Hi, a group of museum and design shops wants a desk piece from us: a wooden automaton of a swan in flight, battery driven, beating its wings slowly above a small base. They'd sell it as a gift for adults and take about 600 a year. It has to look as if it really flies. The body should rise and sink at least 10 mm against the wingbeat, the wings should sweep 50° or more, and whatever carries the bird should hardly show. 20 to 40 beats a minute, from a fresh cell to a tired one.

Their display bays are 280 mm wide, 380 mm high and 160 mm deep, and it has to fit with the wings moving. Keep the base within 140 x 100 mm and the whole thing under 400 g, for the cheap parcel rate. It should run 20 hours on one ordinary 1.5 V cell, so it has about 0.07 W to live on. Children will get near it, so the cell mustn't come out without a tool. It will stand in heated rooms and gather dust.

People will touch it. A 0.5 N sideways push on the middle of the bird's body mustn't leave anything bent. Holding the body or a wing while it runs shouldn't do damage, and someone will certainly lift the whole thing by the bird. It can ship in a few pieces if the buyer can finish it in minutes with hex keys we put in the carton. When one comes back, we need to change the drive or the switch without breaking up the woodwork. Aim for €70 to make, labour included; the shops pay us about €130.

---

**What the bays, the cell and curious hands ask**

The drive must lift a light bird, with 0.5 N allowed on the lift, at about 30 strokes a minute. The harder cases come from hands: a push at the body, a held wing, a stalled drive, and 3.6 N (370 g) hanging from the bird. At 600 a year and €70, I avoid anything that needs its own mould or die.

**Decisions**

1. **Move the body and let the wings follow.** One rod lifts the body 14 mm. Each wing is a lever, hinged on the body and resting on a wire link whose lower end stays still. As the body rises, the tips go down. The alternative is a fixed bird with a push wire to each wing, but then the body doesn't rise.

2. **A crank, not a cam.** A wing's weight acts about 45 mm from its hinge and its link sits at 14 mm. For each millimetre the body rises, the wings therefore sink about 45/14 − 1 = 2.2 mm. Two wings of about 6 g then balance some 26 g, more than the roughly 20 g body, and the rod is pulled upward. A follower would leave a cam. A 7 mm crank and connecting rod hold it both ways.

3. **Wing geometry.** With the link 14 mm out, 14 mm of lift swings the wings from 43.5° up to about 18° down. Wings reaching 110 mm from hinges 13 mm off the rod span 246 mm when level.

4. **A mast that hardly shows.** A hard-drawn brass tube, 2 mm outside and 1.2 mm inside, is both mast and bearing for a 1 mm stainless push rod. At the top of the stroke, 0.5 N acts 190 mm above the tube's support: 95 N·mm / 0.68 mm³ = 140 MPa, against more than 400 MPa for hard-drawn brass. A 3 mm tube with the same wall would be 2.8 times as strong, but plainly visible.

5. **Links that give way.** The links are 0.6 mm spring wire, 90.6 mm between pivots. They bow at π²EI/L² = 1.5 N. A 1 mm wire would carry 11 N, as much as the stalled drive gives, and pass it into the wing.

6. **Gearmotor.** An N20 gearmotor wound for 1.5 V gives 22 mN·m rated and 75 mN·m stalled. The lift needs 0.5 N × 7.2 mm = 3.6 mN·m. I expect 34 rpm at 1.5 V and 24 rpm at 1.1 V. Its own bushes carry the crank.

7. **A short free length under the tube.** Stalled at mid-stroke, the crank pushes with 75/7 = 11 N. The 33 mm connecting rod keeps the push rod's foot within 21.5 mm of the tube, where the rod buckles at about 50 N even with its lower end free. The foot takes the load 4.65 mm off the rod's centre line, which bends the rod at 11 × 4.65 / 0.098 = 520 MPa; spring wire bears that. At the top, the connecting rod clears the tube support by 1.5 mm.

8. **Heading from a long eye.** The push rod's bent foot runs in a connecting rod 4 mm thick. Play of 0.05 mm at the foot and 0.03 mm at the crank pin lets the bird turn 0.08/3.8 rad, about 1.2°, as the countersinks take 0.2 mm of the length. No second guide is needed.

9. **A flat holds the bird.** An M2 set screw in a brass collar bears on a flat 0.25 mm deep and 4 mm long. The flat sets the heading, and its ends catch the screw when the box is lifted by the bird. The screw can sit 1 mm higher or lower, which trims the raised wings by about 6°.

10. **One AAA cell beside the drive.** 45 mA for 20 hours is 0.9 Ah, within reach of an alkaline AAA. An AA lasts longer, but is heavier and needs a deeper bay. The mast stands 8 mm left of centre so that the cell tray fits beside the motor saddle. With a central mast the tray would be 1 mm from the edge of the 64 mm block.

11. **A box of 6 mm walnut panels.** Hollowing a solid block needs long cutters and wastes most of the wood. Tabbed panels are routed flat, and the two end panels are alike. Panels of 8 mm would add about 50 g, more than the mass margin.

12. **Works that come out whole.** The bottom is glued to a walnut motor block that carries the drive, cell and sockets. This unit slides in dry and is held by one screw at each end. The closed box keeps dust off the open gears.

**How the pieces are made**

- Panels, hatch, motor block, tube support, body and wings: routed walnut; outside faces oiled, glue faces bare.
- Link block and hinge lugs: milled free-cutting brass.
- Crank disc and rod collar: turned brass. Crank pin: turned stainless.
- Guide tube: sawn brass, with two milled flats.
- Connecting rod: laser-cut brass sheet, eyes reamed.
- Push rod, links, link clip and staples: bent stainless wire.
- Motor saddle: printed PA12. A €3,000 mould would add €5 to each in the first year.
- Rod sleeve, which keeps the connecting rod on the push rod's foot: cut silicone tube.
- Bought: gearmotor, toggle switch, cell and holder, plugs, sockets, leads and their clip, capacitor, E-clip, pins, screws and inserts.

**Putting it together and taking it apart**

1. Glue and pin the four walls, with the lead clip on the head panel.
2. Fit the wired switch and tube support to the loose lid. Solder the link block to the tube and set the tube in its support. Glue and pin the lid on.
3. On the bench, join motor block and bottom. Fit holder, sockets, motor, crank, connecting rod and push rod.
4. Slide the works in from below, feeding the rod up the tube, and drive the two end screws.
5. Plug in the switch through the hatch opening, fit the cell and close the hatch.
6. Build the bird separately, so that its hinge pins are never pressed in on the mast.
7. The buyer slips the bird onto the rod, tightens one screw, drops the links' eyes into the block and pinches in the clip.

The switch's leads hang in a slack loop from the lead clip and drop through their own window, clear of the crank. For service, take the bird off, unplug the switch through the hatch opening and remove the end screws.

**Held against the brief**

- Body rise: met, 14 mm. Wing sweep: met, about 62°.
- Little to see below the bird: a 2 mm mast and two 0.6 mm links. The 14 mm wide link block does show; will the shops accept that?
- Beats: 34 falling to 24 a minute by calculation; to be tested.
- Bay: met, 246 mm wide, 143 mm deep and 333 mm high, or about 341 mm with the wings trimmed fully up.
- Base: met, 121 x 96 mm over the pin heads.
- Mass: not shown yet, about 370 g by estimate with walnut at 0.6 g/cm³, plus the clutch; to be weighed. Walnut at 0.65 g/cm³ would add about 24 g and leave only 6 g for the clutch; if it needs more, the motor block must lose wood.
- 20 hours at 0.07 W (1.5 V × 45 mA): to be tested.
- Cell behind a tool: met, two M3 screws for a 2 mm hex key.
- Heated rooms: to be tested; the bottom has only 0.2 mm of play if the wood swells, so play and grain direction must first be worked out. Dust: the closed box keeps it off the gears; the mast's open top and the link pivots are to be tested.
- 0.5 N push: met, 140 MPa in the tube and 186 MPa in the exposed rod. The mast flexes over 10 mm, and a box that tips can fall on the bird. An 85 mm box would start to tip at about 0.5 N, so this one is 96 mm wide: less 1.5 mm for the rounded edge and about 2 mm for the bird's sway, it holds to 3.6 N × (48 − 3.5) mm / 272 mm = 0.59 N, for about 16 g more.
- Held body: not met, because the crank's force climbs near the ends of its stroke. At 16° from an end, 39 N could bend the rod at 39 × 4.65 / 0.098 = 1,850 MPa. The clutch described below would leave about 490 MPa; to be tested with it at several heights.
- Held wing: a pushed link bows, but a tip held at the top of the stroke shortens it by about 12 mm as the body sinks. That bends the wire at nearly 1,500 MPa, so it may stay bent. Wire of 0.5 mm would see about 1,200 MPa and must be tried. A wing held up while the body rises pulls its link straight. Then 11 N acting 13 mm off the rod could reach 1,460 MPa in it, less what the mast gives. Such wire yields at about 1,400 MPa, so the rod may take a set: not met. The crank needs a slipping clutch set to 20 mN·m, which leaves 20/7 × 13 / 0.098 = 380 MPa at mid-stroke but takes room on the shaft. At 16° before the top the rod could still see 380 / sin 16° = 1,380 MPa, with 7 × (1 − cos 16°) = 0.3 mm of lift left for rod and mast to take up; to be tested there.
- Lifting by the bird: the flat's ends catch the screw; to be tested. Lifted by the neck, the box hangs about 45 mm off the rod and bends it at 3.6 × 45 / 0.098 = 1,650 MPa: not met. The bird needs a joint that lets it tip.
- Buyer's assembly: one 0.9 mm hex key and a finger-fitted clip; time to be tested.
- Repair: met. Motor, switch and mast come out without breaking a glue joint.
- €70: not costed; parts and labour must be added up before release. Flat panels, alike ends, bought drive parts and no moulds serve it.

**A rod that can bend**

The model that follows has no clutch yet. Where its spring and friction faces go has to be worked out, because disc and hub already take 8 mm of the 10 mm shaft. The release waits for that, for the bird's joint and the thinner links, and for the shops' answer on the link block.

design.py (build123d, millimetres) builds the pieces and their assembly, and ends with product, the parts list, where each made piece names the folder of its shop programs. Its other words: bodies: what moves as one, the first standing still; joins: how the copies of a body hold; joints: a tree, each at 0 in the pose drawn; holds_by: the pair that keeps a setting, or hand, or load; flexible: thin and springy; loops: pins that close a linkage; cables: drawn only; order: each copy with the way it comes from, and how far; show: about six seconds of the product at work; yearly: how many are made in a year; spec: the ratings, loads, sizes and flows of such a product; drives: what moves each axis. Part 1 of 2:

FILE: design.py
"""Flying swan automaton in walnut: one gearmotor lifts the body, and the wings rock on two wire links."""

import math
from bisect import bisect_right
from functools import cache

from build123d import *

# x runs across the wings, y from tail to head. As drawn, the crank is at bottom dead centre and the wings are up.

# ---- Box
BOX_W, BOX_L, BOX_H = 96, 120, 88  # wide enough not to tip when the bird is pushed sideways with 0.5 N
PANEL = 6
EDGE_R = 1.5
SIDE_TAB, END_TAB, CORNER_TAB = 28, 17, 16
GLUE_PLAY, LEAD_IN, FINE_EDGE = 0.2, 0.3, 0.2
RELIEF_D = 1.5  # drilled relief in the inside corners of the tab joints
NAIL_D, NAIL_L, NAIL_HEAD, NAIL_DOME = 1, 12, 2, 0.6
NAIL_PILOT, NAIL_PILOT_DEPTH = 0.8, 7.5
BOTTOM_PLAY = 0.2  # the bottom carries the works, and slides in dry between the walls' tabs
SIDE_NAILS_Y = (-46, -24, 24, 46)
END_NAILS = (-24, 24)  # from the middle of an end panel, across and up
WALL_X, WALL_Y = (BOX_W - PANEL) / 2, (BOX_L - PANEL) / 2
RIM_NAILS = [(side * WALL_X, y) for side in (-1, 1) for y in SIDE_NAILS_Y] + [(x, side * WALL_Y) for side in (-1, 1) for x in END_NAILS]
CORNER_NAILS = [(side * WALL_X, up) for side in (-1, 1) for up in END_NAILS]
LID_Z = BOX_H - PANEL
SCREW_D, SCREW_HEAD, SCREW_CLEAR, SCREW_PILOT = 2.5, 5, 2.7, 1.8  # countersunk wood screws
SCREW_L, SCREW_PILOT_DEPTH = 10, 9.5
END_SCREW_Z, END_SCREW_SINK = 23, 0.4
END_SCREW_L, END_PILOT_DEPTH = 20, 16  # the tail screw and its twin at the head end are all that holds the works in the box
SET_SCREW_D, SET_SCREW_L, LONG_SET_SCREW_L = 2, 3, 10  # ISO 4026 M2
SET_SCREW_PITCH, SET_SCREW_KEY, SET_SCREW_CLEAR = 0.4, 0.9, 2.2

# ---- Mast
TUBE_X, TUBE_Y = -8, -8
TUBE_D, TUBE_WALL, TUBE_TOP = 2, 0.4, 236  # hard drawn; the mast is good for about 1 N sideways at the bird
TUBE_HOLE = 2.05
LID_TUBE_HOLE = 2.2  # only the support locates the tube; the lid clears it wherever the support lies in its seat
TUBE_FLAT = 0.15  # depth of two flats on its head side, which clock the tube in the support and the link block on the tube
FOOT_FLAT_Z, FOOT_FLAT_L, BLOCK_FLAT_L = 4, 3, 1.5
SUPPORT_D, SUPPORT_H, SUPPORT_SEAT = 24, 21, 1  # boss under the lid that steadies the tube
SUPPORT_SOCKET, SUPPORT_ROD_HOLE, SUPPORT_FUNNEL = 17.5, 1.5, 5  # the tube stands dry on the socket's floor; the funnel leads the rod in
MAST_INSERT_D, MAST_INSERT_PILOT, MAST_INSERT_SINK = 4.5, 3.6, 0.3  # its set screw holds the mast at 0.02 N m, so that a bent mast can be changed
SUPPORT_Z = LID_Z + SUPPORT_SEAT - SUPPORT_H
TUBE_Z = SUPPORT_Z + SUPPORT_H - SUPPORT_SOCKET
TUBE_L = TUBE_TOP - TUBE_Z
MAST_SCREW_Z = TUBE_Z + FOOT_FLAT_Z
BLOCK_W, BLOCK_D, BLOCK_H, BLOCK_Z = 14, 5, 6, 178.5
BLOCK_PIN_X, BLOCK_PIN_D, BLOCK_PIN_HOLE = 5, 0.8, 1.1
BLOCK_HOLE_X = BLOCK_PIN_X + (BLOCK_PIN_HOLE - BLOCK_PIN_D) / 2
BLOCK_SLOT, BLOCK_SEAT = 1.5, 1.35  # a link's eye drops into a slot in each end, whose floor and back, this far from the pin, line it up
BLOCK_SCREW_D, BLOCK_SCREW_L, BLOCK_SCREW_PITCH, BLOCK_SCREW_KEY = 1.6, 2, 0.35, 0.7  # ISO 4026 M1.6: run lightly into its flat, it places the block for soldering
TUBE_FLATS = [(FOOT_FLAT_Z, FOOT_FLAT_L), (BLOCK_Z - TUBE_Z, BLOCK_FLAT_L)]  # middle above the tube's foot, and length
LINK_CLIP_R, LINK_CLIP_FREE = 2, 3  # both link pins are the legs of one spring clip, which is pinched in and pulled out by hand
LINK_CLIP_LEAN = 2  # its legs lean inward: their roots stand free in the holes, and only their tips press on the inner sides
LINK_CLIP_TIP, LINK_CLIP_CORNER = ((BLOCK_PIN_X + y * math.tan(math.radians(LINK_CLIP_LEAN)), y) for y in (-BLOCK_D / 2, BLOCK_D / 2 + LINK_CLIP_R))

# ---- Drive
CRANK_Z, THROW, CONROD_L = 18, 7, 33  # the connecting rod keeps the push rod's foot close under the tube
FOOT_Z = CRANK_Z - THROW + CONROD_L
ROD_D, ROD_BEND_R, ROD_FOOT = 1, 2, 10.5  # the push rod's bent foot
CONROD_T, CONROD_BIG_R, CONROD_SMALL_R = 4, 3.2, 2.5  # its long eyes keep the bird's heading within 1.2 degrees
CONROD_BIG_D, CONROD_SMALL_D = 2.5, 1.05
END_PLAY, FOOT_PLAY = 0.15, 0.5  # the hub slides on the shaft to set it
CONROD_Y = TUBE_Y - ROD_BEND_R - FOOT_PLAY - END_PLAY  # its face toward the crank
SLEEVE_D, SLEEVE_L, SLEEVE_BORE = 3, 3, 0.8  # it keeps the connecting rod on the foot
DISC_D, DISC_T, HUB_D, HUB_L = 20, 3, 9, 5
PIN_HOLE, PIN_BOND, PIN_PLAY = 2.5, 0.04, 0.03  # the crank pin is bonded in up to its collar with retaining compound
PIN_COLLAR_D, PIN_COLLAR_L, PIN_TIP = 4.5, 1, 1
CLIP_GROOVE_D, CLIP_D, CLIP_T, CLIP_GROOVE_W = 1.5, 4, 0.4, 0.45  # DIN 6799 1.5
PIN_JOURNAL = CONROD_T + 2 * END_PLAY
DISC_Y = CONROD_Y + END_PLAY + PIN_COLLAR_L
MOTOR_W, MOTOR_H, MOTOR_GEARS, MOTOR_CAN = 12, 10, 9, 15  # N20 gearmotor
MOTOR_PLATES = (1.5, 1)  # front and rear plate of its gearbox
SHAFT_D, SHAFT_FLAT, SHAFT_L, SHAFT_PLAY = 3, 2.5, 10, 0.02  # N20 D shaft
MOTOR_TAG_X, MOTOR_TAG_T, MOTOR_TAG_L = 4, 0.4, 3
MOTOR_Y = DISC_Y + SHAFT_L
MOTOR_END_Y = MOTOR_Y + MOTOR_GEARS + MOTOR_CAN
SADDLE_L, SADDLE_WALL, SADDLE_BRIDGE, SADDLE_FOOT = 16, 2, 4, 3
SADDLE_SCREW_X, SADDLE_EAR, SADDLE_PILOT_DEPTH = 11.5, 4.5, 7.5
SADDLE_PLAY, SADDLE_GAP = 0.3, 0.6  # its feet stay clear of the wood, so that the screws squeeze the motor
# A lip before the gearbox and two shoulders behind its corners catch the plates from outside, so the motor may lie either way up.
SADDLE_LIP_T, SADDLE_LIP_H, SADDLE_SHOULDER, SADDLE_END_PLAY = 1.2, 2, 2.4, 0.2

# ---- Motor block: drive and cell hang in two bays that open to the hatch in the underside
BED_W, BED_H, BED_R, BED_HOUSING, BED_LEAD_IN = 64, 28, 4, 1, 1
BED_L, BED_Z = BOX_L - 2 * PANEL - BOTTOM_PLAY, PANEL - BED_HOUSING
POCKET_R = 5.5
GROOVE_W, GROOVE_L, GROOVE_DEPTH = MOTOR_W + 0.3, 40, 2.5  # the motor lies in it
GROOVE_Y = (MOTOR_Y + MOTOR_END_Y) / 2
CEILING_Z = CRANK_Z + MOTOR_H / 2 - GROOVE_DEPTH
# Bays and windows: x, y, width, length
DRIVE_BAY, DRIVE_BAY_DEPTH = (TUBE_X, 7.5, 34, 59), CEILING_Z - BED_Z
CELL_BAY, CELL_BAY_DEPTH = (16, -6, 18, 78), 12.5
CRANK_WINDOW = (TUBE_X, -11, 26, 22)  # for crank, connecting rod and push rod
SWITCH_WINDOW = (-17, 35, 16, 20)  # for the switch's lead and plug
HOLDER_L, HOLDER_W, HOLDER_H, HOLDER_FLOOR = 52, 13, 12, 1.5  # tray for one AAA cell
HOLDER_SCREW, HOLDER_HOLE, HOLDER_SINK = 12, 3.2, 0.3  # the screws' heads lie below its floor
HOLDER_X, HOLDER_Y, HOLDER_Z = 16.5, -14, BED_Z + CELL_BAY_DEPTH
CELL_D, CELL_L = 10.3, 44.3  # IEC LR03
CELL_Z, CELL_PLUS_X = HOLDER_FLOOR + CELL_D / 2, 2.6 - HOLDER_L / 2  # in the tray: the cell's axis, and the face of the stud
HOLDER_TAG, HOLDER_TAG_T, HOLDER_RIVET_D, LEAD_D, LEG_D = 3, 0.4, 2, 1, 0.5
SOCKET_L, SOCKET_W, SOCKET_H, SOCKET_WALL = 10, 6, 4.8, 0.6  # keyed two-way sockets for motor and switch, beside the cell
PLUG_IN, PLUG_OUT, PLUG_KEY, PLUG_PITCH, PLUG_PIN = 5, 2.5, 1.2, 2, 0.5
SOCKET_SEAT, SOCKET_SEAT_R = 1, 2.1  # each lies in a groove, with its back against the groove's round end
SOCKET_X, SOCKET_Z = DRIVE_BAY[0] + DRIVE_BAY[2] / 2, HOLDER_Z + SOCKET_SEAT - SOCKET_H / 2  # the middle of a socket's mouth
MOTOR_SOCKET_Y, SWITCH_SOCKET_Y = 20, 28.5
SOCKET_SEATS = [(SOCKET_X + SOCKET_L / 2, y, SOCKET_L + 2 * SOCKET_SEAT_R, SOCKET_W + GLUE_PLAY) for y in (MOTOR_SOCKET_Y, SWITCH_SOCKET_Y)]
HATCH_W, HATCH_L, HATCH_R, HATCH_PLAY, HATCH_T = 54, 96, 5, 1, 4.5
HATCH_SCREW_X, HATCH_SCREW_Y = 17, 42
HATCH_SCREW_D, HATCH_SCREW_L, HATCH_SCREW_HEAD, HATCH_SCREW_CLEAR = 3, 10, 6.72, 3.4  # ISO 10642 M3
HATCH_SINK = 0.2
INSERT_D, INSERT_PILOT, INSERT_L, INSERT_HOLE_DEPTH = 5, 4, 6, 8
SADDLE_SCREWS = [(TUBE_X + side * SADDLE_SCREW_X, MOTOR_Y + SADDLE_L / 2) for side in (-1, 1)]
HOLDER_SCREWS = [(HOLDER_X, HOLDER_Y + side * HOLDER_SCREW) for side in (-1, 1)]
INSERTS = [(side * HATCH_SCREW_X, side * HATCH_SCREW_Y) for side in (-1, 1)]
HATCH_HOLES = [(-x, y) for x, y in INSERTS]  # seen from below

# ---- Switch: miniature toggle with an M6 x 0.75 bush
SWITCH_Y, SWITCH_HOLE = 39, 6.2
SWITCH_D, SWITCH_BUSH, SWITCH_LEVER, SWITCH_TIP, SWITCH_TILT = 6, 9, 14, 3.4, 12.5
SWITCH_L, SWITCH_W, SWITCH_H, SWITCH_PIVOT = 13.2, 7.9, 9.7, 6.9
SWITCH_TAGS, SWITCH_TAG_L = (-4.7, 0), 4.2
SWITCH_POCKET_L, SWITCH_POCKET_W, SWITCH_POCKET_DEPTH, SWITCH_POCKET_R = 18, 8.3, 2.5, 2.2  # keeps the case from turning
SWITCH_Z = LID_Z + SWITCH_POCKET_DEPTH
WASHER_D, WASHER_T, NUT_AF, NUT_T = 14, 0.5, 8, 2
WIRE_CLIP_Z, WIRE_CLIP, WIRE_CLIP_T = 58, 10, 1  # on the head panel, above the switch's window
WIRE_CLIP_X, WIRE_CLIP_Y = SWITCH_WINDOW[0], BOX_L / 2 - PANEL

# ---- Bird: heights from the wing hinges, lengths from the push rod
HINGE_X, HINGE_Z, WING_UP = 13, 258.5, 43.5
BODY_W = 18
# Sections of the body: y, width, underside, top
BODY_ROWS = [
    (-38, 11, -7.5, -4.5, 1),  # tail
    (-34, 11.5, -7.5, -3.5, 1.2),
    (-24, 8, -8, -0.5, 1.6),
    (-19, 10.5, -10, 3.5, 3),
    (-13, 15, -12, 8.5, 5),
    (-5, BODY_W, -14, 10.5, 6),
    (6, BODY_W, -14, 10, 6),
    (17, 15, -11.5, 8, 5.5),  # breast
    (27, 9.5, -5.5, 6, 4),
    (37, 6, -0.5, 6.5, 2.4),  # neck
    (48, 5.5, 2.5, 8.5, 2),
    (57, 5.5, 4, 10.5, 2),
    (64, 8, 4, 14, 2.6),  # head
    (71, 8, 5, 14, 2.6),
    (78, 5.5, 8, 13.5, 1.8),  # bill
    (90, 4, 11, 13.5, 1),
]
BODY_SECTIONS = 49
BELLY_Z = min(row[2] for row in BODY_ROWS)
# A brass collar is glued into the belly. Its set screw, reached from under the breast, bears on a flat that is ground into the rod:
# the flat sets the heading, and its ends keep the bird on the rod. The bird can be set 1 mm up or down on it, which trims the wings by 6 degrees.
COLLAR_D, COLLAR_L, COLLAR_BORE, COLLAR_PLAY = 7, 8, 1.05, 0.1
ROD_SCREW_Z, ROD_FLAT, ROD_TRIM = -10, 0.25, 1
ROD_FLAT_L, ROD_TIP = SET_SCREW_D + 2 * ROD_TRIM, BELLY_Z + COLLAR_L - ROD_TRIM
KEY_HOLE_L = 24  # the hole for that screw and its key
LUG_W, LUG_T, LUG_HOLE = 8, 4, 1.1
LUG_REACH = HINGE_X - BODY_W / 2
TENON_W, TENON_T, TENON_L, MORTISE_DEPTH = 6, 3, 6, 6.3
HINGE_PIN_D, HINGE_PIN_L, HINGE_PIN_HEAD, HINGE_PIN_HOLE = 1, 20, 2.2, 0.9
ROOT_W, ROOT_T, ROOT_HEEL, ROOT_FACET = 22, 5, 2.6, 1.6
ROOT_NOTCH = [(5.5, -8.5), (5.5, -14.5), (26, -14.5), (26, -10.6)]  # the trailing edge steps in beside the knuckle
FORK_W, FORK_END, FORK_R = LUG_W + 0.5, 4, 1.6
# Sections of a wing, which is flat below and crowned above: x, trailing edge, leading edge
WING_ROWS = [
    (-9, -ROOT_W / 2, ROOT_W / 2, 4.8, ROOT_T),
    (3, -ROOT_W / 2, ROOT_W / 2, 4.8, ROOT_T),
    (12, -10.5, 16, 3.3, 4.8),
    (21, -10, 22.5, 2.2, 4.2),
    (32, -10.5, 27, 1.9, 3.6),
    (46, -13, 29, 1.7, 3.2),
    (61, -14.5, 28, 1.6, 2.9),
    (76, -13, 23.5, 1.5, 2.5),
    (90, -9, 15.5, 1.3, 2),
    (102, -4.5, 7, 1.2, 1.6),
    (110, -0.7, 0.7, 1.1, 1.2),
]
WING_SECTIONS = 41
STAPLE_X, STAPLE_TIP = 14, 3.2  # along the wing, and above its hinge
STAPLE_D, STAPLE_W, STAPLE_R, STAPLE_HOLE = 1, 6, 1, 1.1  # its crown carries the link's upper eye
STAPLE_SEAT = 1.5  # the crown lies on the floor of a groove this deep, which levels the wings and takes the link's thrust
STAPLE_RELIEF_D, STAPLE_RELIEF_DEPTH = 2, 1.9  # room for its bends
STAPLE_Z = STAPLE_SEAT - (ROOT_T + STAPLE_D) / 2
RECESS_X, RECESS_L, RECESS_W, RECESS_DEPTH = 12.3, 7.5, 1.5, 2.7  # slot for the eye, across that groove
LINK_D, LINK_EYE, EYE_PLAY = 0.6, 285, 0.2  # spring wire: if a wing is held, its link bows at 1.5 N and springs back
LOWER_EYE_R = UPPER_EYE_R = (STAPLE_D + EYE_PLAY + LINK_D) / 2  # both eyes are bent round one pin
PIVOT = Vector(STAPLE_X, 0, STAPLE_Z).rotate(Axis.Y, -WING_UP) + Vector(HINGE_X, 0, HINGE_Z)  # upper eye, from the tube's axis
LINK_SPAN = PIVOT - Vector(BLOCK_PIN_X, 0, BLOCK_Z)
LINK_SHANK = math.sqrt(LINK_SPAN.length**2 - (LOWER_EYE_R + UPPER_EYE_R) ** 2)
LINK_LEAN = math.degrees(math.atan2(LINK_SPAN.X, LINK_SPAN.Z) - math.atan2(LOWER_EYE_R + UPPER_EYE_R, LINK_SHANK))
ROD_L, ROD_FLAT_Z = HINGE_Z + ROD_TIP - FOOT_Z, HINGE_Z + ROD_SCREW_Z - FOOT_Z

UP = (Align.CENTER, Align.CENTER, Align.MIN)
DOWN = (Align.CENTER, Align.CENTER, Align.MAX)


# ---- Outlines and sections


def fourfold(quarter):
    """An anticlockwise outline from the corners of its first quarter."""
    half = quarter + [(-x, y) for x, y in reversed(quarter)]
    return half + [(-x, -y) for x, y in half]


def reliefs(outline):
    """Centres of the holes that clear an outline's inside corners."""
    spots = []
    for before, corner, after in zip(outline[-1:] + outline, outline, outline[1:] + outline[:1]):
        back, on = (Vector(before) - Vector(corner)).normalized(), (Vector(after) - Vector(corner)).normalized()
        if back.cross(on).Z > 0:
            spot = Vector(corner) + (back + on).normalized() * (RELIEF_D / 2 - 0.02)
            spots.append((spot.X, spot.Y))
    return spots


def faired(rows, count):
    """Rows at even steps, on curves that pass through the given rows and never overshoot them."""
    stations = [row[0] for row in rows]
    rates = [[(v - u) / (b[0] - a[0]) for u, v in zip(a, b)] for a, b in zip(rows, rows[1:])]
    slopes = [rates[0], *([2 * p * q / (p + q) if p * q > 0 else 0 for p, q in zip(a, b)] for a, b in zip(rates, rates[1:])), rates[-1]]
    out = []
    for i in range(count):
        at = stations[0] + (stations[-1] - stations[0]) * i / (count - 1)
        k = min(bisect_right(stations, at), len(rows) - 1) - 1
        step = stations[k + 1] - stations[k]
        t = (at - stations[k]) / step
        out.append([(1 - t) ** 2 * ((1 + 2 * t) * a + t * step * p) + t * t * ((3 - 2 * t) * b + (t - 1) * step * q) for a, b, p, q in zip(rows[k], rows[k + 1], slopes[k], slopes[k + 1])])
    return out


HALF_W, HALF_L, HALF_H = BOX_W / 2, BOX_L / 2, BOX_H / 2
SIDE_NOTCH, END_NOTCH, CORNER_NOTCH = ((tab + GLUE_PLAY) / 2 for tab in (SIDE_TAB, END_TAB, CORNER_TAB))
LID_OUTLINE, BOTTOM_OUTLINE = (fourfold([(HALF_W - depth, SIDE_NOTCH), (HALF_W, SIDE_NOTCH), (HALF_W, HALF_L), (END_NOTCH, HALF_L), (END_NOTCH, HALF_L - depth)])
                               for depth in (PANEL, PANEL + BOTTOM_PLAY))
END_OUTLINE = fourfold([(HALF_W - PANEL, CORNER_NOTCH), (HALF_W, CORNER_NOTCH), (HALF_W, HALF_H - PANEL), (END_TAB / 2, HALF_H - PANEL), (END_TAB / 2, HALF_H)])
SIDE_OUTLINE = fourfold([(HALF_L, CORNER_TAB / 2), (HALF_L - PANEL, CORNER_TAB / 2), (HALF_L - PANEL, HALF_H - PANEL), (SIDE_TAB / 2, HALF_H - PANEL), (SIDE_TAB / 2, HALF_H)])
# Pilot holes in the panels' edges: mouth and direction
END_PILOTS = [((x, HALF_H - PANEL, PANEL / 2), (0, -1, 0)) for x in END_NAILS]
SIDE_PILOTS = [((x, HALF_H - PANEL, PANEL / 2), (0, -1, 0)) for x in SIDE_NAILS_Y]
SIDE_PILOTS += [((side * (HALF_L - PANEL), y, PANEL / 2), (-side, 0, 0)) for side in (-1, 1) for y in END_NAILS]


# ---- Box: each panel lies with its inner face on z = 0


def panel(width, length, outline, nails=(), pilots=()):
    with BuildPart() as board:
        Box(width, length, PANEL, align=UP)
        fillet(board.edges().filter_by(Axis.Z) + board.edges().group_by(Axis.Z)[-1], EDGE_R)
        with BuildSketch():
            Rectangle(width + PANEL, length + PANEL)
            Polygon(*outline, align=None, mode=Mode.SUBTRACT)
            with Locations(*reliefs(outline)):
                Circle(RELIEF_D / 2)
        extrude(amount=PANEL, mode=Mode.SUBTRACT)
        for spot in nails:
            with Locations(spot):
                Cylinder(NAIL_D / 2, PANEL, align=UP, mode=Mode.SUBTRACT)
        for mouth, way in pilots:
            with Locations(Plane(mouth, z_dir=way)):
                Cylinder(NAIL_PILOT / 2, NAIL_PILOT_DEPTH, align=UP, mode=Mode.SUBTRACT)
    return board.part


def make_lid():
    board = panel(BOX_W, BOX_L, LID_OUTLINE, RIM_NAILS)
    with BuildPart() as lid:
        add(board)
        with Locations((TUBE_X, TUBE_Y, PANEL)):
            CounterSinkHole(LID_TUBE_HOLE / 2, LID_TUBE_HOLE / 2 + FINE_EDGE, counter_sink_angle=90)
        with Locations((TUBE_X, TUBE_Y)):
            Cylinder((SUPPORT_D + GLUE_PLAY) / 2, SUPPORT_SEAT, align=UP, mode=Mode.SUBTRACT)
        with Locations((0, SWITCH_Y)):
            Cylinder(SWITCH_HOLE / 2, PANEL, align=UP, mode=Mode.SUBTRACT)
        with BuildSketch(), Locations((0, SWITCH_Y)):
            RectangleRounded(SWITCH_POCKET_L, SWITCH_POCKET_W, SWITCH_POCKET_R)
        extrude(amount=SWITCH_POCKET_DEPTH, mode=Mode.SUBTRACT)
        chamfer(lid.edges(Select.LAST).group_by(Axis.Z)[0], LEAD_IN)
    return lid.part


def make_bottom():
    board = panel(BOX_W, BOX_L, BOTTOM_OUTLINE)
    with BuildPart() as bottom:
        add(board)
        with BuildSketch():
            RectangleRounded(BED_W + GLUE_PLAY, BED_L + GLUE_PLAY, BED_R)
        extrude(amount=BED_HOUSING, mode=Mode.SUBTRACT)
        with BuildSketch():
            RectangleRounded(HATCH_W + HATCH_PLAY, HATCH_L + HATCH_PLAY, HATCH_R + HATCH_PLAY / 2)
        extrude(amount=PANEL, mode=Mode.SUBTRACT)
    return bottom.part


def make_side_panel():
    return panel(BOX_L, BOX_H, SIDE_OUTLINE, pilots=SIDE_PILOTS)


def make_end_panel():
    """Tail panel and head panel are alike."""
    board = panel(BOX_W, BOX_H, END_OUTLINE, CORNER_NAILS, END_PILOTS)
    with BuildPart() as end:
        add(board)
        with Locations((0, END_SCREW_Z - HALF_H, PANEL)):
            CounterSinkHole(SCREW_CLEAR / 2, SCREW_HEAD / 2 + END_SCREW_SINK, counter_sink_angle=90)
    return end.part


def make_battery_hatch():
    with BuildPart() as hatch:
        with BuildSketch():
            RectangleRounded(HATCH_W, HATCH_L, HATCH_R)
        extrude(amount=HATCH_T)
        chamfer(hatch.edges().group_by(Axis.Z)[-1], LEAD_IN)
        with Locations(*[(x, y, HATCH_T) for x, y in HATCH_HOLES]):
            CounterSinkHole(HATCH_SCREW_CLEAR / 2, HATCH_SCREW_HEAD / 2 + HATCH_SINK, counter_sink_angle=90)
    return hatch.part


def make_motor_block():
    """Its origin lies on its underside, in the middle of the box."""
    with BuildPart() as bed:
        with BuildSketch():
            RectangleRounded(BED_W, BED_L, BED_R)
        extrude(amount=BED_H)
        chamfer(bed.edges().group_by(Axis.Z)[-1], BED_LEAD_IN)
        for (x, y, width, length), depth in ((DRIVE_BAY, DRIVE_BAY_DEPTH), (CELL_BAY, CELL_BAY_DEPTH), (CRANK_WINDOW, BED_H), (SWITCH_WINDOW, BED_H)):
            with BuildSketch(), Locations((x, y)):
                RectangleRounded(width, length, POCKET_R)
            extrude(amount=depth, mode=Mode.SUBTRACT)
        chamfer(bed.edges().group_by(Axis.Z)[0], LEAD_IN)
        for flare, depth, taper in ((0, GROOVE_DEPTH, 0), (LEAD_IN, LEAD_IN, 45)):  # the motor's groove and its lead-in
            with BuildSketch(Plane.XY.offset(DRIVE_BAY_DEPTH)), Locations((TUBE_X, GROOVE_Y)):
                RectangleRounded(GROOVE_W + 2 * flare, GROOVE_L + 2 * flare, POCKET_R + flare)
            extrude(amount=depth, taper=taper, mode=Mode.SUBTRACT)
        for x, y, width, length in SOCKET_SEATS:
            with BuildSketch(Plane.XY.offset(CELL_BAY_DEPTH)), Locations((x, y)):
                RectangleRounded(width, length, SOCKET_SEAT_R)
            extrude(amount=SOCKET_SEAT, mode=Mode.SUBTRACT)
        with Locations(*INSERTS):
            Cylinder(INSERT_PILOT / 2, INSERT_HOLE_DEPTH, align=UP, mode=Mode.SUBTRACT)
        with Locations(*[(x, y, CELL_BAY_DEPTH) for x, y in HOLDER_SCREWS]):
            Cylinder(SCREW_PILOT / 2, SCREW_PILOT_DEPTH, align=UP, mode=Mode.SUBTRACT)
        with Locations(*[(x, y, DRIVE_BAY_DEPTH) for x, y in SADDLE_SCREWS]):
            Cylinder(SCREW_PILOT / 2, SADDLE_PILOT_DEPTH, align=UP, mode=Mode.SUBTRACT)
        with Locations(*[Plane((0, end * BED_L / 2, END_SCREW_Z - BED_Z), z_dir=(0, -end, 0)) for end in (-1, 1)]):
            Cylinder(SCREW_PILOT / 2, END_PILOT_DEPTH, align=UP, mode=Mode.SUBTRACT)
    return bed.part


# ---- Mast


def make_tube_support():
    with BuildPart() as support:
        Cylinder(SUPPORT_D / 2, SUPPORT_H, align=UP)
        with Locations((0, 0, SUPPORT_H)):
            CounterBoreHole(SUPPORT_ROD_HOLE / 2, TUBE_HOLE / 2, SUPPORT_SOCKET)
        chamfer(support.edges().group_by(Axis.Z)[-1], LEAD_IN)
        Cone(SUPPORT_FUNNEL / 2, 0, SUPPORT_FUNNEL / 2, align=UP, mode=Mode.SUBTRACT)
        with Locations(Plane((0, SUPPORT_D / 2, MAST_SCREW_Z - SUPPORT_Z), z_dir=(0, -1, 0))):
            Cylinder(MAST_INSERT_PILOT / 2, INSERT_HOLE_DEPTH, align=UP, mode=Mode.SUBTRACT)
            Cylinder(SET_SCREW_CLEAR / 2, SUPPORT_D / 2, align=UP, mode=Mode.SUBTRACT)
    return support.part


def make_guide_tube():
    with BuildPart() as tube:
        with BuildSketch():
            Circle(TUBE_D / 2)
            Circle(TUBE_D / 2 - TUBE_WALL, mode=Mode.SUBTRACT)
        extrude(amount=TUBE_L)
        for z, length in TUBE_FLATS:
            with Locations((0, TUBE_D / 2, z)):
                Box(TUBE_D, 2 * TUBE_FLAT, length, mode=Mode.SUBTRACT)
    return tube.part


def make_link_block():
    with BuildPart() as block:
        Box(BLOCK_W, BLOCK_D, BLOCK_H)
        fillet(block.edges().filter_by(Axis.Y), FINE_EDGE)
        with Locations((0, 0, -BLOCK_H / 2)):
            Cone(TUBE_HOLE / 2 + LEAD_IN, TUBE_HOLE / 2, LEAD_IN, align=UP, mode=Mode.SUBTRACT)
            Cylinder(TUBE_HOLE / 2, BLOCK_H, align=UP, mode=Mode.SUBTRACT)
        with BuildSketch(Plane.XY.offset(-BLOCK_SEAT)), GridLocations(BLOCK_W, 0, 2, 1):
            SlotOverall(BLOCK_W - 2 * (BLOCK_PIN_X - BLOCK_SEAT), BLOCK_SLOT)
        extrude(amount=BLOCK_H, mode=Mode.SUBTRACT)
        with Locations(Plane((0, BLOCK_D / 2, 0), x_dir=(1, 0, 0), z_dir=(0, 1, 0))):
            Cylinder(BLOCK_SCREW_D / 2, BLOCK_D / 2, align=DOWN, mode=Mode.SUBTRACT)
            with GridLocations(2 * BLOCK_HOLE_X, 0, 2, 1):
                CounterSinkHole(BLOCK_PIN_HOLE / 2, BLOCK_PIN_HOLE / 2 + LEAD_IN, counter_sink_angle=90)
    return block.part


def wire(path, diameter, end_chamfer=0):
    with BuildPart() as bent:
        with BuildSketch(Plane(path @ 0, z_dir=path % 0)):
            Circle(diameter / 2)
        sweep(path=path)
        if end_chamfer:
            chamfer(bent.faces().filter_by(GeomType.PLANE).edges(), end_chamfer)
    return bent.part


def make_push_rod():
    with BuildLine() as path:
        FilletPolyline((0, -ROD_FOOT, 0), (0, 0, 0), (0, 0, ROD_L), radius=ROD_BEND_R)
    bent = wire(path.wire(), ROD_D, FINE_EDGE)
    with BuildPart() as rod:
        add(bent)
        with Locations((0, ROD_D / 2, ROD_FLAT_Z)):
            Box(ROD_D, 2 * ROD_FLAT, ROD_FLAT_L, mode=Mode.SUBTRACT)
    return rod.part


def make_link_clip():
    """Drawn about the middle of the link block; its bow stands off the block's head side."""
    leg = [LINK_CLIP_CORNER, LINK_CLIP_TIP]
    with BuildLine() as path:
        FilletPolyline(*[(-x, y) for x, y in reversed(leg)], *leg, radius=LINK_CLIP_R)
    return wire(path.wire(), BLOCK_PIN_D, FINE_EDGE)


def make_wing_link():
    """The lower eye lies round the origin and curls inward; the upper one curls outward."""
    with BuildLine(Plane.XZ) as path:
        CenterArc((0, 0), LOWER_EYE_R, -LINK_EYE, LINK_EYE)
        Line((LOWER_EYE_R, 0), (LOWER_EYE_R, LINK_SHANK))
        CenterArc((LOWER_EYE_R + UPPER_EYE_R, LINK_SHANK), UPPER_EYE_R, 180, -LINK_EYE)
    return wire(path.wire(), LINK_D)


def make_link_staple():
    leg = STAPLE_TIP - STAPLE_Z
    with BuildLine() as path:
        FilletPolyline((0, -STAPLE_W / 2, leg), (0, -STAPLE_W / 2, 0), (0, STAPLE_W / 2, 0), (0, STAPLE_W / 2, leg), radius=STAPLE_R)
    return wire(path.wire(), STAPLE_D, FINE_EDGE)


# ---- Bird


@cache
def body_skin():
    with BuildPart() as skin:
        for y, width, under, top, corner in faired(BODY_ROWS, BODY_SECTIONS):
            with BuildSketch(Plane.XZ.offset(-y)), Locations((0, (under + top) / 2)):
                RectangleRounded(width, top - under, corner)
        loft()
    return skin.part


def make_swan_body():
    skin = body_skin()
    with BuildPart() as body:
        add(skin)
        for side in (-1, 1):
            with BuildSketch(Plane.YZ.offset(side * (BODY_W / 2 - MORTISE_DEPTH))):
                SlotOverall(TENON_W + GLUE_PLAY, TENON_T + GLUE_PLAY)
            extrude(amount=side * BODY_W, mode=Mode.SUBTRACT)
        with Locations((0, 0, BELLY_Z + COLLAR_L)):
            Cylinder((COLLAR_D + COLLAR_PLAY) / 2, BODY_W, align=DOWN, mode=Mode.SUBTRACT)
        with Locations(Plane((0, 0, ROD_SCREW_Z), z_dir=(0, 1, 0))):
            Cylinder(SET_SCREW_CLEAR / 2, KEY_HOLE_L, align=UP, mode=Mode.SUBTRACT)
    return body.part


def make_rod_collar():
    """Its mouth lies on z = 0, and its set screw at +y."""
    with BuildPart() as collar:
        Cylinder(COLLAR_D / 2, COLLAR_L, align=UP)
        Hole(COLLAR_BORE / 2)
        chamfer(collar.edges().group_by(Axis.Z)[0] + collar.edges().group_by(Axis.Z)[-1].sort_by(SortBy.RADIUS)[-1:], LEAD_IN)
        with Locations(Plane((0, 0, ROD_SCREW_Z - BELLY_Z), z_dir=(0, 1, 0))):
            Cylinder(SET_SCREW_D / 2, COLLAR_D, align=UP, mode=Mode.SUBTRACT)
    return collar.part


@cache
def wing_skin():
    under = -ROOT_T / 2
    with BuildPart() as skin:
        for x, trailing, leading, edge, middle in faired(WING_ROWS, WING_SECTIONS):
            with BuildSketch(Plane.YZ.offset(x)):
                with BuildLine():
                    Polyline((trailing, under + edge), (trailing, under), (leading, under), (leading, under + edge))
                    ThreePointArc((leading, under + edge), ((leading + trailing) / 2, under + middle), (trailing, under + edge))
                make_face()
        loft()
        with BuildSketch(Plane.XZ):  # the knuckle's end has a facet above and below
            Rectangle(ROOT_W, 2 * ROOT_T, align=(Align.MAX, Align.CENTER))
            land = ROOT_T / 2 - ROOT_FACET
            Polygon((0, land + ROOT_HEEL), (-ROOT_HEEL, land), (-ROOT_HEEL, -land), (0, -land - ROOT_HEEL), align=None, mode=Mode.SUBTRACT)
        extrude(amount=ROOT_W, both=True, mode=Mode.SUBTRACT)
    return skin.part


def make_right_wing():
    """Its hinge is the y axis."""
    skin = wing_skin()
    with BuildPart() as wing:
        add(skin)
        with BuildSketch():
            with Locations((FORK_END, 0)):
                RectangleRounded(FORK_END + ROOT_T, FORK_W, FORK_R, align=(Align.MAX, Align.CENTER))
        extrude(amount=ROOT_T, both=True, mode=Mode.SUBTRACT)
        with BuildSketch() as notch:
            Polygon(*ROOT_NOTCH, align=None)
            fillet(notch.vertices(), FORK_R)
        extrude(amount=ROOT_T, both=True, mode=Mode.SUBTRACT)
        with BuildSketch(Plane.XY.offset(RECESS_DEPTH - ROOT_T / 2)), Locations((RECESS_X, 0)):
            SlotOverall(RECESS_L, RECESS_W)
        extrude(amount=-ROOT_T, mode=Mode.SUBTRACT)
        with Locations((STAPLE_X, 0, STAPLE_SEAT - ROOT_T / 2)):
            Box(RECESS_W, STAPLE_W, ROOT_T, align=DOWN, mode=Mode.SUBTRACT)
        with Locations((STAPLE_X, 0, STAPLE_RELIEF_DEPTH - ROOT_T / 2)), GridLocations(0, STAPLE_W, 1, 2):
            Cylinder(STAPLE_RELIEF_D / 2, ROOT_T, align=DOWN, mode=Mode.SUBTRACT)
            Cylinder(STAPLE_HOLE / 2, 2 * ROOT_T, mode=Mode.SUBTRACT)
        Cylinder(HINGE_PIN_HOLE / 2, 2 * ROOT_W, rotation=(90, 0, 0), mode=Mode.SUBTRACT)
    return wing.part


def make_left_wing():
    right = make_right_wing()
    with BuildPart() as wing:
        add(right)
        mirror(about=Plane.YZ, mode=Mode.REPLACE)
    return wing.part


def make_hinge_lug():
    """Its hinge is the y axis, and its tenon points to -x."""
    with BuildPart() as lug:
        with BuildSketch(Plane.XZ):
            Circle(LUG_T / 2)
            Rectangle(LUG_REACH, LUG_T, align=(Align.MAX, Align.CENTER))
        extrude(amount=LUG_W / 2, both=True)
        with BuildSketch(Plane.YZ.offset(-LUG_REACH)):
            SlotOverall(TENON_W, TENON_T)
        extrude(amount=-TENON_L)
        chamfer(lug.edges().group_by(Axis.X)[0], LEAD_IN)
        with Locations(Plane.XZ.offset(LUG_W / 2)):
            CounterSinkHole(LUG_HOLE / 2, LUG_HOLE / 2 + LEAD_IN, counter_sink_angle=90)
    return lug.part


# ---- Drive


def make_crank_disc():
    """Its face lies on z = 0 and its hub below; pin and set screw are at -y."""
    with BuildPart() as crank:
        Cylinder(DISC_D / 2, DISC_T, align=DOWN)
        Cylinder(HUB_D / 2, DISC_T + HUB_L, align=DOWN)
        Hole(SHAFT_D / 2)
        ends = crank.edges().group_by(Axis.Z)
        chamfer(ends[0] + ends[-1], LEAD_IN)
        with Locations((0, -THROW)):
            CounterSinkHole(PIN_HOLE / 2, PIN_HOLE / 2 + FINE_EDGE, counter_sink_angle=90)
        with Locations(Plane((0, 0, -DISC_T - HUB_L / 2), z_dir=(0, -1, 0))):
            Cylinder(SET_SCREW_D / 2, HUB_D, align=UP, mode=Mode.SUBTRACT)
    return crank.part


def make_crank_pin():
    """Its collar stands on z = 0."""
    groove = PIN_COLLAR_L + PIN_JOURNAL
    with BuildPart() as pin:
        Cylinder((PIN_HOLE - PIN_BOND) / 2, DISC_T, align=DOWN)
        Cylinder(PIN_COLLAR_D / 2, PIN_COLLAR_L, align=UP)
        Cylinder((CONROD_BIG_D - PIN_PLAY) / 2, groove + CLIP_GROOVE_W + PIN_TIP, align=UP)
        ends = pin.edges().group_by(Axis.Z)
        chamfer(ends[0] + ends[-1], LEAD_IN)
        with BuildSketch(Plane.XY.offset(groove)):
            Circle(PIN_COLLAR_D / 2)
            Circle(CLIP_GROOVE_D / 2, mode=Mode.SUBTRACT)
        extrude(amount=CLIP_GROOVE_W, mode=Mode.SUBTRACT)
    return pin.part


def make_connecting_rod():
    """The big end lies round the origin."""
    taper = math.degrees(math.asin((CONROD_BIG_R - CONROD_SMALL_R) / CONROD_L))
    with BuildPart() as rod:
        with BuildSketch():
            with BuildLine():
                big = CenterArc((0, 0), CONROD_BIG_R, 180 - taper, 180 + 2 * taper)
                small = CenterArc((0, CONROD_L), CONROD_SMALL_R, taper, 180 - 2 * taper)
                Line(big @ 1, small @ 0)
                Line(small @ 1, big @ 0)
            make_face()
        extrude(amount=CONROD_T)
        for y, eye in ((0, CONROD_BIG_D), (CONROD_L, CONROD_SMALL_D)):
            with Locations(Plane((0, y, 0), z_dir=(0, 0, -1))):
                CounterSinkHole(eye / 2, eye / 2 + FINE_EDGE, counter_sink_angle=90)
    return rod.part


def make_rod_sleeve():
    with BuildPart() as sleeve:
        Cylinder(SLEEVE_D / 2, SLEEVE_L, align=UP)
        Cylinder(SLEEVE_BORE / 2, SLEEVE_L, align=UP, mode=Mode.SUBTRACT)
    return sleeve.part


def make_motor_saddle():
    """Drawn on the motor's axis, from the gearbox's front along +y, with its bridge up."""
    sole, front = GROOVE_DEPTH + SADDLE_GAP - MOTOR_H / 2, SADDLE_END_PLAY + SADDLE_LIP_T
    room = MOTOR_W + 2 * SADDLE_PLAY
    with BuildPart() as saddle:
        with BuildSketch(Plane.XZ.offset(front)) as section:
            with Locations((0, sole)):
                Rectangle(2 * (SADDLE_SCREW_X + SADDLE_EAR), SADDLE_FOOT, align=(Align.CENTER, Align.MIN))
                Rectangle(room + 2 * SADDLE_WALL, MOTOR_H / 2 + SADDLE_BRIDGE - sole, align=(Align.CENTER, Align.MIN))
            fillet(section.vertices().group_by(Axis.Y)[-1], SADDLE_WALL)
        extrude(amount=-SADDLE_L - front)
        with BuildSketch(Plane.XZ.offset(front)) as can:  # round the can, and between the shoulders
            Rectangle(room, MOTOR_H)
            chamfer(can.vertices().group_by(Axis.Y)[-1], SADDLE_SHOULDER)
        extrude(amount=-SADDLE_L - front, mode=Mode.SUBTRACT)
        with Locations((0, MOTOR_GEARS / 2, 0)):
            Box(room, MOTOR_GEARS + 2 * SADDLE_END_PLAY, MOTOR_H, mode=Mode.SUBTRACT)
        with Locations((0, -SADDLE_END_PLAY, MOTOR_H / 2)):
            Box(room, SADDLE_LIP_T, SADDLE_LIP_H, align=(Align.CENTER, Align.MAX, Align.MAX))
        with Locations(*[(side * SADDLE_SCREW_X, SADDLE_L / 2, sole + SADDLE_FOOT) for side in (-1, 1)]):
            CounterSinkHole(SCREW_CLEAR / 2, SCREW_HEAD / 2, counter_sink_angle=90)
    return saddle.part


# ---- Bought parts


def make_nail(diameter, length, head):
    with BuildPart() as nail:
        with BuildSketch(Plane.XZ):
            with BuildLine():
                Polyline((0, NAIL_DOME), (0, -length), (diameter / 20, -length), (diameter / 2, 1.6 * diameter - length), (diameter / 2, 0), (head / 2, 0))
                TangentArc((0, NAIL_DOME), (head / 2, 0), tangent=(1, 0))
            make_face()
        revolve(axis=Axis.Z)
    return nail.part


def make_wood_screw(length):
    r, head = SCREW_D / 2, SCREW_HEAD / 2
    with BuildPart() as screw:
        with BuildSketch(Plane.XZ):
            Polygon((0, 0), (0, -length), (0.1, -length), (r, 1.2 * SCREW_D - length), (r, r - head), (head, 0), align=None)
        revolve(axis=Axis.Z)
        for plane in (Plane.XZ, Plane.YZ):  # cross recess
            with BuildSketch(plane):
                Polygon((-1.4, 0), (-0.4, -1.4), (0.4, -1.4), (1.4, 0), align=None)
            extrude(amount=0.3, both=True, mode=Mode.SUBTRACT)
    return screw.part


def make_hatch_screw():
    r, head = HATCH_SCREW_D / 2, HATCH_SCREW_HEAD / 2
    with BuildPart() as screw:
        with BuildSketch(Plane.XZ):
            Polygon((0, 0), (0, -HATCH_SCREW_L), (r - LEAD_IN, -HATCH_SCREW_L), (r, LEAD_IN - HATCH_SCREW_L), (r, r - head), (head, 0), align=None)
        revolve(axis=Axis.Z)
        with BuildSketch():
            RegularPolygon(1, 6, major_radius=False)
        extrude(amount=-1.3, mode=Mode.SUBTRACT)
    return screw.part


def make_insert(diameter, thread):
    with BuildPart() as insert:
        Cylinder(diameter / 2, INSERT_L, align=DOWN)
        chamfer(insert.edges().group_by(Axis.Z)[0], 0.6)
        Box(diameter, 0.8, 0.8, align=DOWN, mode=Mode.SUBTRACT)  # driving slot
        Hole(thread / 2)
    return insert.part


def make_set_screw(diameter, length, key):
    with BuildPart() as screw:
        Cylinder(diameter / 2, length, align=DOWN)
        chamfer(screw.edges().group_by(Axis.Z)[0], 0.12 * diameter)
        with BuildSketch():
            RegularPolygon(key / 2, 6, major_radius=False)
        extrude(amount=-0.39 * length, mode=Mode.SUBTRACT)
    return screw.part


def make_e_clip():
    with BuildPart() as clip:
        with BuildSketch():
            Circle(CLIP_D / 2)
            Circle(CLIP_GROOVE_D / 2, mode=Mode.SUBTRACT)
            Rectangle(1.28, CLIP_D, align=(Align.CENTER, Align.MAX), mode=Mode.SUBTRACT)
        extrude(amount=CLIP_T)
    return clip.part


def make_gearmotor():
    end = -MOTOR_GEARS - MOTOR_CAN
    with BuildPart() as motor:
        Box(MOTOR_W, MOTOR_H, MOTOR_PLATES[0], align=DOWN)
        with Locations((0, 0, -MOTOR_GEARS)):
            Box(MOTOR_W, MOTOR_H, MOTOR_PLATES[1], align=UP)
        with Locations((MOTOR_W / 2 - 1.1, 1.1 - MOTOR_H / 2, -0.5), (1.1 - MOTOR_W / 2, MOTOR_H / 2 - 1.1, -0.5)):
            Cylinder(1, MOTOR_GEARS - 1, align=DOWN)  # posts between the plates
        with Locations((-1.8, -1.8, 0.8 - MOTOR_GEARS)):
            Cylinder(2.9, 3.2, align=UP)  # a middle gear
        Cylinder(2, 0.8, align=UP)  # output bush
        Cylinder(SHAFT_D / 2 + 0.03, 4, mode=Mode.SUBTRACT)
        with GridLocations(9, 0, 2, 1):
            Cylinder(0.8, 4, mode=Mode.SUBTRACT)
        with BuildSketch(Plane.XY.offset(-MOTOR_GEARS)):
            Circle(MOTOR_W / 2)
            Rectangle(MOTOR_W + 1, MOTOR_H, mode=Mode.INTERSECT)
        extrude(amount=-MOTOR_CAN)
        with Locations((0, 0, end)):
            Cylinder(2.5, 1, align=DOWN)  # rear bearing
            with GridLocations(2 * MOTOR_TAG_X, 0, 2, 1):
                Box(MOTOR_TAG_T, 1.8, MOTOR_TAG_L, align=DOWN)
    return motor.part


def make_gearmotor_shaft():
    with BuildPart() as shaft:
        with Locations((0, 0, SHAFT_L)):
            Cylinder((SHAFT_D - SHAFT_PLAY) / 2, SHAFT_L + 4.5, align=DOWN)
        with Locations((0, SHAFT_FLAT - SHAFT_D / 2, 1)):
            Box(SHAFT_D, SHAFT_D, SHAFT_L, align=(Align.CENTER, Align.MIN, Align.MIN), mode=Mode.SUBTRACT)
        with BuildSketch(Plane.XY.offset(-4.5)):  # the last gear
            Circle(3.3)
            with PolarLocations(3.5, 22):
                Rectangle(0.9, 0.5)
        extrude(amount=2.8)
    return shaft.part


def make_capacitor():
    """Its legs end between the motor's tags, 0.9 below z = 0."""
    reach = MOTOR_TAG_X - (MOTOR_TAG_T + LEG_D) / 2
    with BuildPart() as capacitor:
        with Locations((0, 0, 5)):
            Cylinder(2.5, 2, rotation=(90, 0, 0))
        fillet(capacitor.edges().filter_by(GeomType.CIRCLE), 0.8)
        for side in (-1, 1):
            with BuildLine() as leg:
                FilletPolyline((side * reach, 0, -0.9), (side * reach, 0, 2), (side, 0, 4.5), radius=1)
            with BuildSketch(Plane.XY.offset(-0.9)), Locations((side * reach, 0)):
                Circle(LEG_D / 2)
            sweep(path=leg.wire())
    return capacitor.part


def make_socket():
    """Its mouth lies on z = 0, with the key's slot at +y; the leads leave at -z."""
    with BuildPart() as socket:
        Box(SOCKET_W, SOCKET_H, SOCKET_L, align=DOWN)
        Box(SOCKET_W - 2 * SOCKET_WALL, SOCKET_H - 2 * SOCKET_WALL, PLUG_IN, align=DOWN, mode=Mode.SUBTRACT)
        Box(PLUG_KEY, SOCKET_H, PLUG_IN, align=(Align.CENTER, Align.MIN, Align.MAX), mode=Mode.SUBTRACT)
        with Locations((0, 0, -PLUG_IN)), GridLocations(PLUG_PITCH, 0, 2, 1):
            Cylinder(PLUG_PIN / 2, PLUG_IN - 1, align=UP)
    return socket.part


def make_plug():
    """Drawn as it sits in the socket; the leads leave at +z."""
    with BuildPart() as plug:
        Box(SOCKET_W - 2 * SOCKET_WALL, SOCKET_H - 2 * SOCKET_WALL, PLUG_IN, align=DOWN)
        chamfer(plug.edges().group_by(Axis.Z)[0], LEAD_IN)
        Box(PLUG_KEY - FINE_EDGE, SOCKET_H / 2, PLUG_IN - 1, align=(Align.CENTER, Align.MIN, Align.MAX))
        Box(SOCKET_W, SOCKET_H, PLUG_OUT, align=UP)  # grip
        with GridLocations(PLUG_PITCH, 0, 2, 1):
            Cylinder(PLUG_PIN / 2, PLUG_IN, align=DOWN, mode=Mode.SUBTRACT)
    return plug.part


def make_switch_bush():
    with BuildPart() as bush:
        Box(SWITCH_L, SWITCH_W, 0.6, align=DOWN)  # steel cover over the case
        Cylinder(SWITCH_D / 2, SWITCH_BUSH, align=UP)
        chamfer(bush.edges().group_by(Axis.Z)[-1], 0.4)
        with Locations((0, 0, SWITCH_PIVOT - 0.4 * SWITCH_D)):
            Cylinder(0.36 * SWITCH_D + 0.05, SWITCH_BUSH, align=UP, mode=Mode.SUBTRACT)
    return bush.part


def make_switch_case():
    with BuildPart() as case:
        with Locations((0, 0, -0.6)):
            Box(SWITCH_L - 0.4, SWITCH_W - 0.4, SWITCH_H - 0.6, align=DOWN)
        chamfer(case.edges().group_by(Axis.Z)[0], 0.5)
    return case.part

def make_switch_lever():
    reach = SWITCH_BUSH - SWITCH_PIVOT + SWITCH_LEVER - SWITCH_TIP / 2
    with BuildPart() as lever:
        with Locations(Location((0, 0, SWITCH_PIVOT), (0, -SWITCH_TILT, 0))):
            Sphere(0.36 * SWITCH_D)
            Cone(1.35, SWITCH_TIP / 2, reach, align=UP)
            with Locations((0, 0, reach)):
                Sphere(SWITCH_TIP / 2)
    return lever.part


def make_switch_terminals():
    with BuildPart() as terminals:
        with Locations(*[(x, 0, -SWITCH_H) for x in SWITCH_TAGS]):
            Box(0.8, 2, SWITCH_TAG_L, align=DOWN)
            with Locations((0, 0, -0.65 * SWITCH_TAG_L)):
                Cylinder(0.6, 2, rotation=(0, 90, 0), mode=Mode.SUBTRACT)
    return terminals.part


def make_switch_washer():
    with BuildPart() as washer:
        Cylinder(WASHER_D / 2, WASHER_T, align=UP)
        Hole(SWITCH_HOLE / 2)
    return washer.part


def make_switch_nut():
    with BuildPart() as nut:
        Cylinder(0.58 * NUT_AF, NUT_T, align=UP)
        chamfer(nut.edges().group_by(Axis.Z)[-1], 0.6)
        with BuildSketch():
            RegularPolygon(NUT_AF / 2, 6, major_radius=False)
        extrude(amount=NUT_T, mode=Mode.INTERSECT)
        Hole(SWITCH_D / 2)
    return nut.part


def make_holder_tray():
    with BuildPart() as tray:
        Box(HOLDER_L, HOLDER_W, HOLDER_H, align=UP)
        fillet(tray.edges().filter_by(Axis.Z), 1)
        with Locations((0, 0, HOLDER_FLOOR)):
            Box(HOLDER_L - 3, HOLDER_W - 2.2, HOLDER_H, align=UP, mode=Mode.SUBTRACT)
            with GridLocations(2 * HOLDER_SCREW, 0, 2, 1):
                CounterSinkHole(HOLDER_HOLE / 2, SCREW_HEAD / 2 + HOLDER_SINK, counter_sink_angle=90)
        with Locations((0, 0, HOLDER_H / 2)):  # room for fingers
            Box(HOLDER_L / 2, 2 * HOLDER_W, HOLDER_H, align=UP, mode=Mode.SUBTRACT)
        with Locations((0, 0, CELL_Z)):
            Cylinder(HOLDER_RIVET_D / 2, HOLDER_L, rotation=(0, 90, 0), mode=Mode.SUBTRACT)
    return tray.part


def make_holder_contacts():
    fitted = HOLDER_L / 2 - 2 - CELL_PLUS_X - CELL_L  # the spring as the cell holds it, its last turn drawn a little into the cell
    coil = Helix(pitch=fitted / 3, height=fitted, radius=3.1, cone_angle=-25)
    with BuildPart() as spring:
        with BuildSketch(Plane(coil @ 0, z_dir=coil % 0)):
            Circle(0.35)
        sweep(path=coil, is_frenet=True)
    with BuildPart() as contacts:
        with Locations(*[Location((side * HOLDER_L / 2, 0, CELL_Z), (0, side * 90, 0)) for side in (-1, 1)]):
            Cylinder(2, 0.3, align=UP)  # rivet head
            Box(HOLDER_TAG_T, 3, HOLDER_TAG, align=UP)  # solder tag
            Cylinder(HOLDER_RIVET_D / 2, 1.5, align=DOWN)
            with Locations((0, 0, -1.5)):
                Box(7.4, 8.4, 0.4, align=DOWN)
        with Locations(Location((CELL_PLUS_X, 0, CELL_Z), (0, 90, 0))):
            Cylinder(1.7, 1, align=DOWN)
        with Locations(Location((HOLDER_L / 2 - 2, 0, CELL_Z), (0, -90, 0))):
            add(spring.part)
    return contacts.part


def make_cell():
    with BuildPart() as cell:
        Cylinder(CELL_D / 2, CELL_L - 1.2, align=UP)
        fillet(cell.edges().filter_by(GeomType.CIRCLE), 0.5)
        Cylinder(1.85, CELL_L, align=UP)
    return cell.part


def make_wire_clip():
    """Its adhesive back lies on z = 0; the leads run along y."""
    with BuildPart() as clip:
        Box(WIRE_CLIP, WIRE_CLIP, WIRE_CLIP_T, align=UP)
        with BuildSketch(Plane.XZ), Locations((0, WIRE_CLIP_T)):
            Rectangle(6, 3, align=(Align.CENTER, Align.MIN))
            Rectangle(4, 2, align=(Align.CENTER, Align.MIN), mode=Mode.SUBTRACT)
            Rectangle(3, 0.8, align=(Align.MIN, Align.MIN), mode=Mode.SUBTRACT)
        extrude(amount=2, both=True)
    return clip.part


# ---- Places

TO_TAIL = Rot(90, 0, 0)  # a piece's z points to the tail, its y up
TO_HEAD = Rot(-90, 0, 0)
FLIP = Rot(0, 180, 0)
MAST = Pos(TUBE_X, TUBE_Y, 0)
BIRD = MAST * Pos(0, 0, HINGE_Z)
TAIL_END = Pos(0, PANEL - HALF_L, HALF_H) * TO_TAIL
HEAD_END = Rot(0, 0, 180) * TAIL_END
SIDES = [Rot(0, 0, turn) * Pos(0, PANEL - HALF_W, HALF_H) * TO_TAIL for turn in (90, -90)]
RIGHT_WING, LEFT_WING = (BIRD * Pos(side * HINGE_X, 0, 0) * Rot(0, -side * WING_UP, 0) for side in (1, -1))
SADDLE = Pos(TUBE_X, MOTOR_Y, CRANK_Z) * FLIP
MOTOR = SADDLE * TO_TAIL
CRANK = Pos(TUBE_X, DISC_Y, CRANK_Z) * TO_TAIL
CRANK_PIN = CRANK * Pos(0, -THROW, 0)
SWITCH = Pos(0, SWITCH_Y, SWITCH_Z)
HOLDER = Pos(HOLDER_X, HOLDER_Y, HOLDER_Z) * Rot(0, 0, 90) * FLIP
PLUS_TAG, MINUS_TAG = (Vector(HOLDER_X, HOLDER_Y + side * (HOLDER_L + HOLDER_TAG) / 2, HOLDER_Z - CELL_Z) for side in (1, -1))
SOCKETS = [Location(Plane((SOCKET_X, y, SOCKET_Z), x_dir=(0, 1, 0), z_dir=(-1, 0, 0))) for y in (MOTOR_SOCKET_Y, SWITCH_SOCKET_Y)]

if __name__ == "__main__":
    nail = make_nail(NAIL_D, NAIL_L, NAIL_HEAD)
    hinge_pin = make_nail(HINGE_PIN_D, HINGE_PIN_L, HINGE_PIN_HEAD)
    screw, side_panel, lug, link, staple = make_wood_screw(SCREW_L), make_side_panel(), make_hinge_lug(), make_wing_link(), make_link_staple()
    end_panel, end_screw, insert, hatch_screw = make_end_panel(), make_wood_screw(END_SCREW_L), make_insert(INSERT_D, HATCH_SCREW_D), make_hatch_screw()
    long_set_screw, socket, plug = make_set_screw(SET_SCREW_D, LONG_SET_SCREW_L, SET_SCREW_KEY), make_socket(), make_plug()
    assembly = Compound(children=[
        Pos(0, 0, PANEL) * FLIP * make_bottom(),  # Bottom-1
        Pos(0, 0, LID_Z) * make_lid(),  # Lid-1
        *[place * side_panel for place in SIDES],  # Side panel
        TAIL_END * end_panel,  # Tail panel-1
        HEAD_END * end_panel,  # Head panel-1
        *[Pos(x, y, BOX_H) * nail for x, y in RIM_NAILS],  # Box nail
        *[end * Pos(x, y, PANEL) * nail for end in (TAIL_END, HEAD_END) for x, y in CORNER_NAILS],  # Box nail
        TAIL_END * Pos(0, END_SCREW_Z - HALF_H, PANEL - END_SCREW_SINK) * end_screw,  # Tail screw-1
        HEAD_END * Pos(0, END_SCREW_Z - HALF_H, PANEL - END_SCREW_SINK) * end_screw,  # Head screw-1
        Pos(0, 0, BED_Z) * make_motor_block(),  # Motor block-1
        Pos(0, 0, BED_Z) * FLIP * make_battery_hatch(),  # Battery hatch-1
        *[Pos(x, y, BED_Z) * FLIP * insert for x, y in INSERTS],  # Insert
        *[Pos(x, y, BED_Z - HATCH_T + HATCH_SINK) * FLIP * hatch_screw for x, y in INSERTS],  # Hatch screw
        HOLDER * make_holder_tray(),  # Holder tray-1
        HOLDER * make_holder_contacts(),  # Holder contacts-1
        *[Pos(x, y, HOLDER_Z - HOLDER_FLOOR + HOLDER_SINK) * FLIP * screw for x, y in HOLDER_SCREWS],  # Wood screw
        HOLDER * Pos(CELL_PLUS_X + CELL_L, 0, CELL_Z) * Rot(0, -90, 0) * make_cell(),  # Cell-1
        *[place * socket for place in SOCKETS],  # Socket
        *[place * plug for place in SOCKETS],  # Plug
        MOTOR * make_gearmotor(),  # Gearmotor-1
        MOTOR * make_gearmotor_shaft(),  # Gearmotor shaft-1
        Pos(TUBE_X, MOTOR_END_Y + MOTOR_TAG_L / 2, CRANK_Z) * FLIP * make_capacitor(),  # Capacitor-1
        SADDLE * make_motor_saddle(),  # Motor saddle-1
        *[Pos(x, y, CEILING_Z - SADDLE_GAP - SADDLE_FOOT) * FLIP * screw for x, y in SADDLE_SCREWS],  # Wood screw
        CRANK * make_crank_disc(),  # Crank disc-1
        Pos(TUBE_X, DISC_Y + DISC_T + HUB_L / 2, CRANK_Z + SHAFT_D / 2 - SHAFT_FLAT - SET_SCREW_L) * FLIP * make_set_screw(SET_SCREW_D, SET_SCREW_L, SET_SCREW_KEY),  # Set screw-1
        CRANK_PIN * make_crank_pin(),  # Crank pin-1
        CRANK_PIN * Pos(0, 0, PIN_COLLAR_L + END_PLAY) * make_connecting_rod(),  # Connecting rod-1
        CRANK_PIN * Pos(0, 0, PIN_COLLAR_L + PIN_JOURNAL + (CLIP_GROOVE_W - CLIP_T) / 2) * make_e_clip(),  # E-clip-1
        Pos(TUBE_X, CONROD_Y - CONROD_T - END_PLAY, FOOT_Z) * TO_TAIL * make_rod_sleeve(),  # Rod sleeve-1
        SWITCH * make_switch_bush(),  # Switch bush-1
        SWITCH * make_switch_case(),  # Switch case-1
        SWITCH * make_switch_lever(),  # Switch lever-1
        SWITCH * make_switch_terminals(),  # Switch terminals-1
        Pos(0, SWITCH_Y, BOX_H) * make_switch_washer(),  # Switch washer-1
        Pos(0, SWITCH_Y, BOX_H + WASHER_T) * make_switch_nut(),  # Switch nut-1
        Pos(WIRE_CLIP_X, WIRE_CLIP_Y, WIRE_CLIP_Z) * TO_TAIL * make_wire_clip(),  # Wire clip-1
        MAST * Pos(0, 0, SUPPORT_Z) * make_tube_support(),  # Tube support-1
        MAST * Pos(0, SUPPORT_D / 2 - MAST_INSERT_SINK, MAST_SCREW_Z) * TO_HEAD * make_insert(MAST_INSERT_D, SET_SCREW_D),  # Mast insert-1
        MAST * Pos(0, TUBE_D / 2 - TUBE_FLAT + LONG_SET_SCREW_L, MAST_SCREW_Z) * TO_HEAD * long_set_screw,  # Long set screw-1
        MAST * Pos(0, 0, TUBE_Z) * make_guide_tube(),  # Guide tube-1
        MAST * Pos(0, 0, BLOCK_Z) * make_link_block(),  # Link block-1
        MAST * Pos(0, TUBE_D / 2 - TUBE_FLAT + BLOCK_SCREW_L, BLOCK_Z) * TO_HEAD * make_set_screw(BLOCK_SCREW_D, BLOCK_SCREW_L, BLOCK_SCREW_KEY),  # Block set screw-1
        MAST * Pos(0, 0, BLOCK_Z) * make_link_clip(),  # Link clip-1
        MAST * Pos(0, 0, FOOT_Z) * make_push_rod(),  # Push rod-1
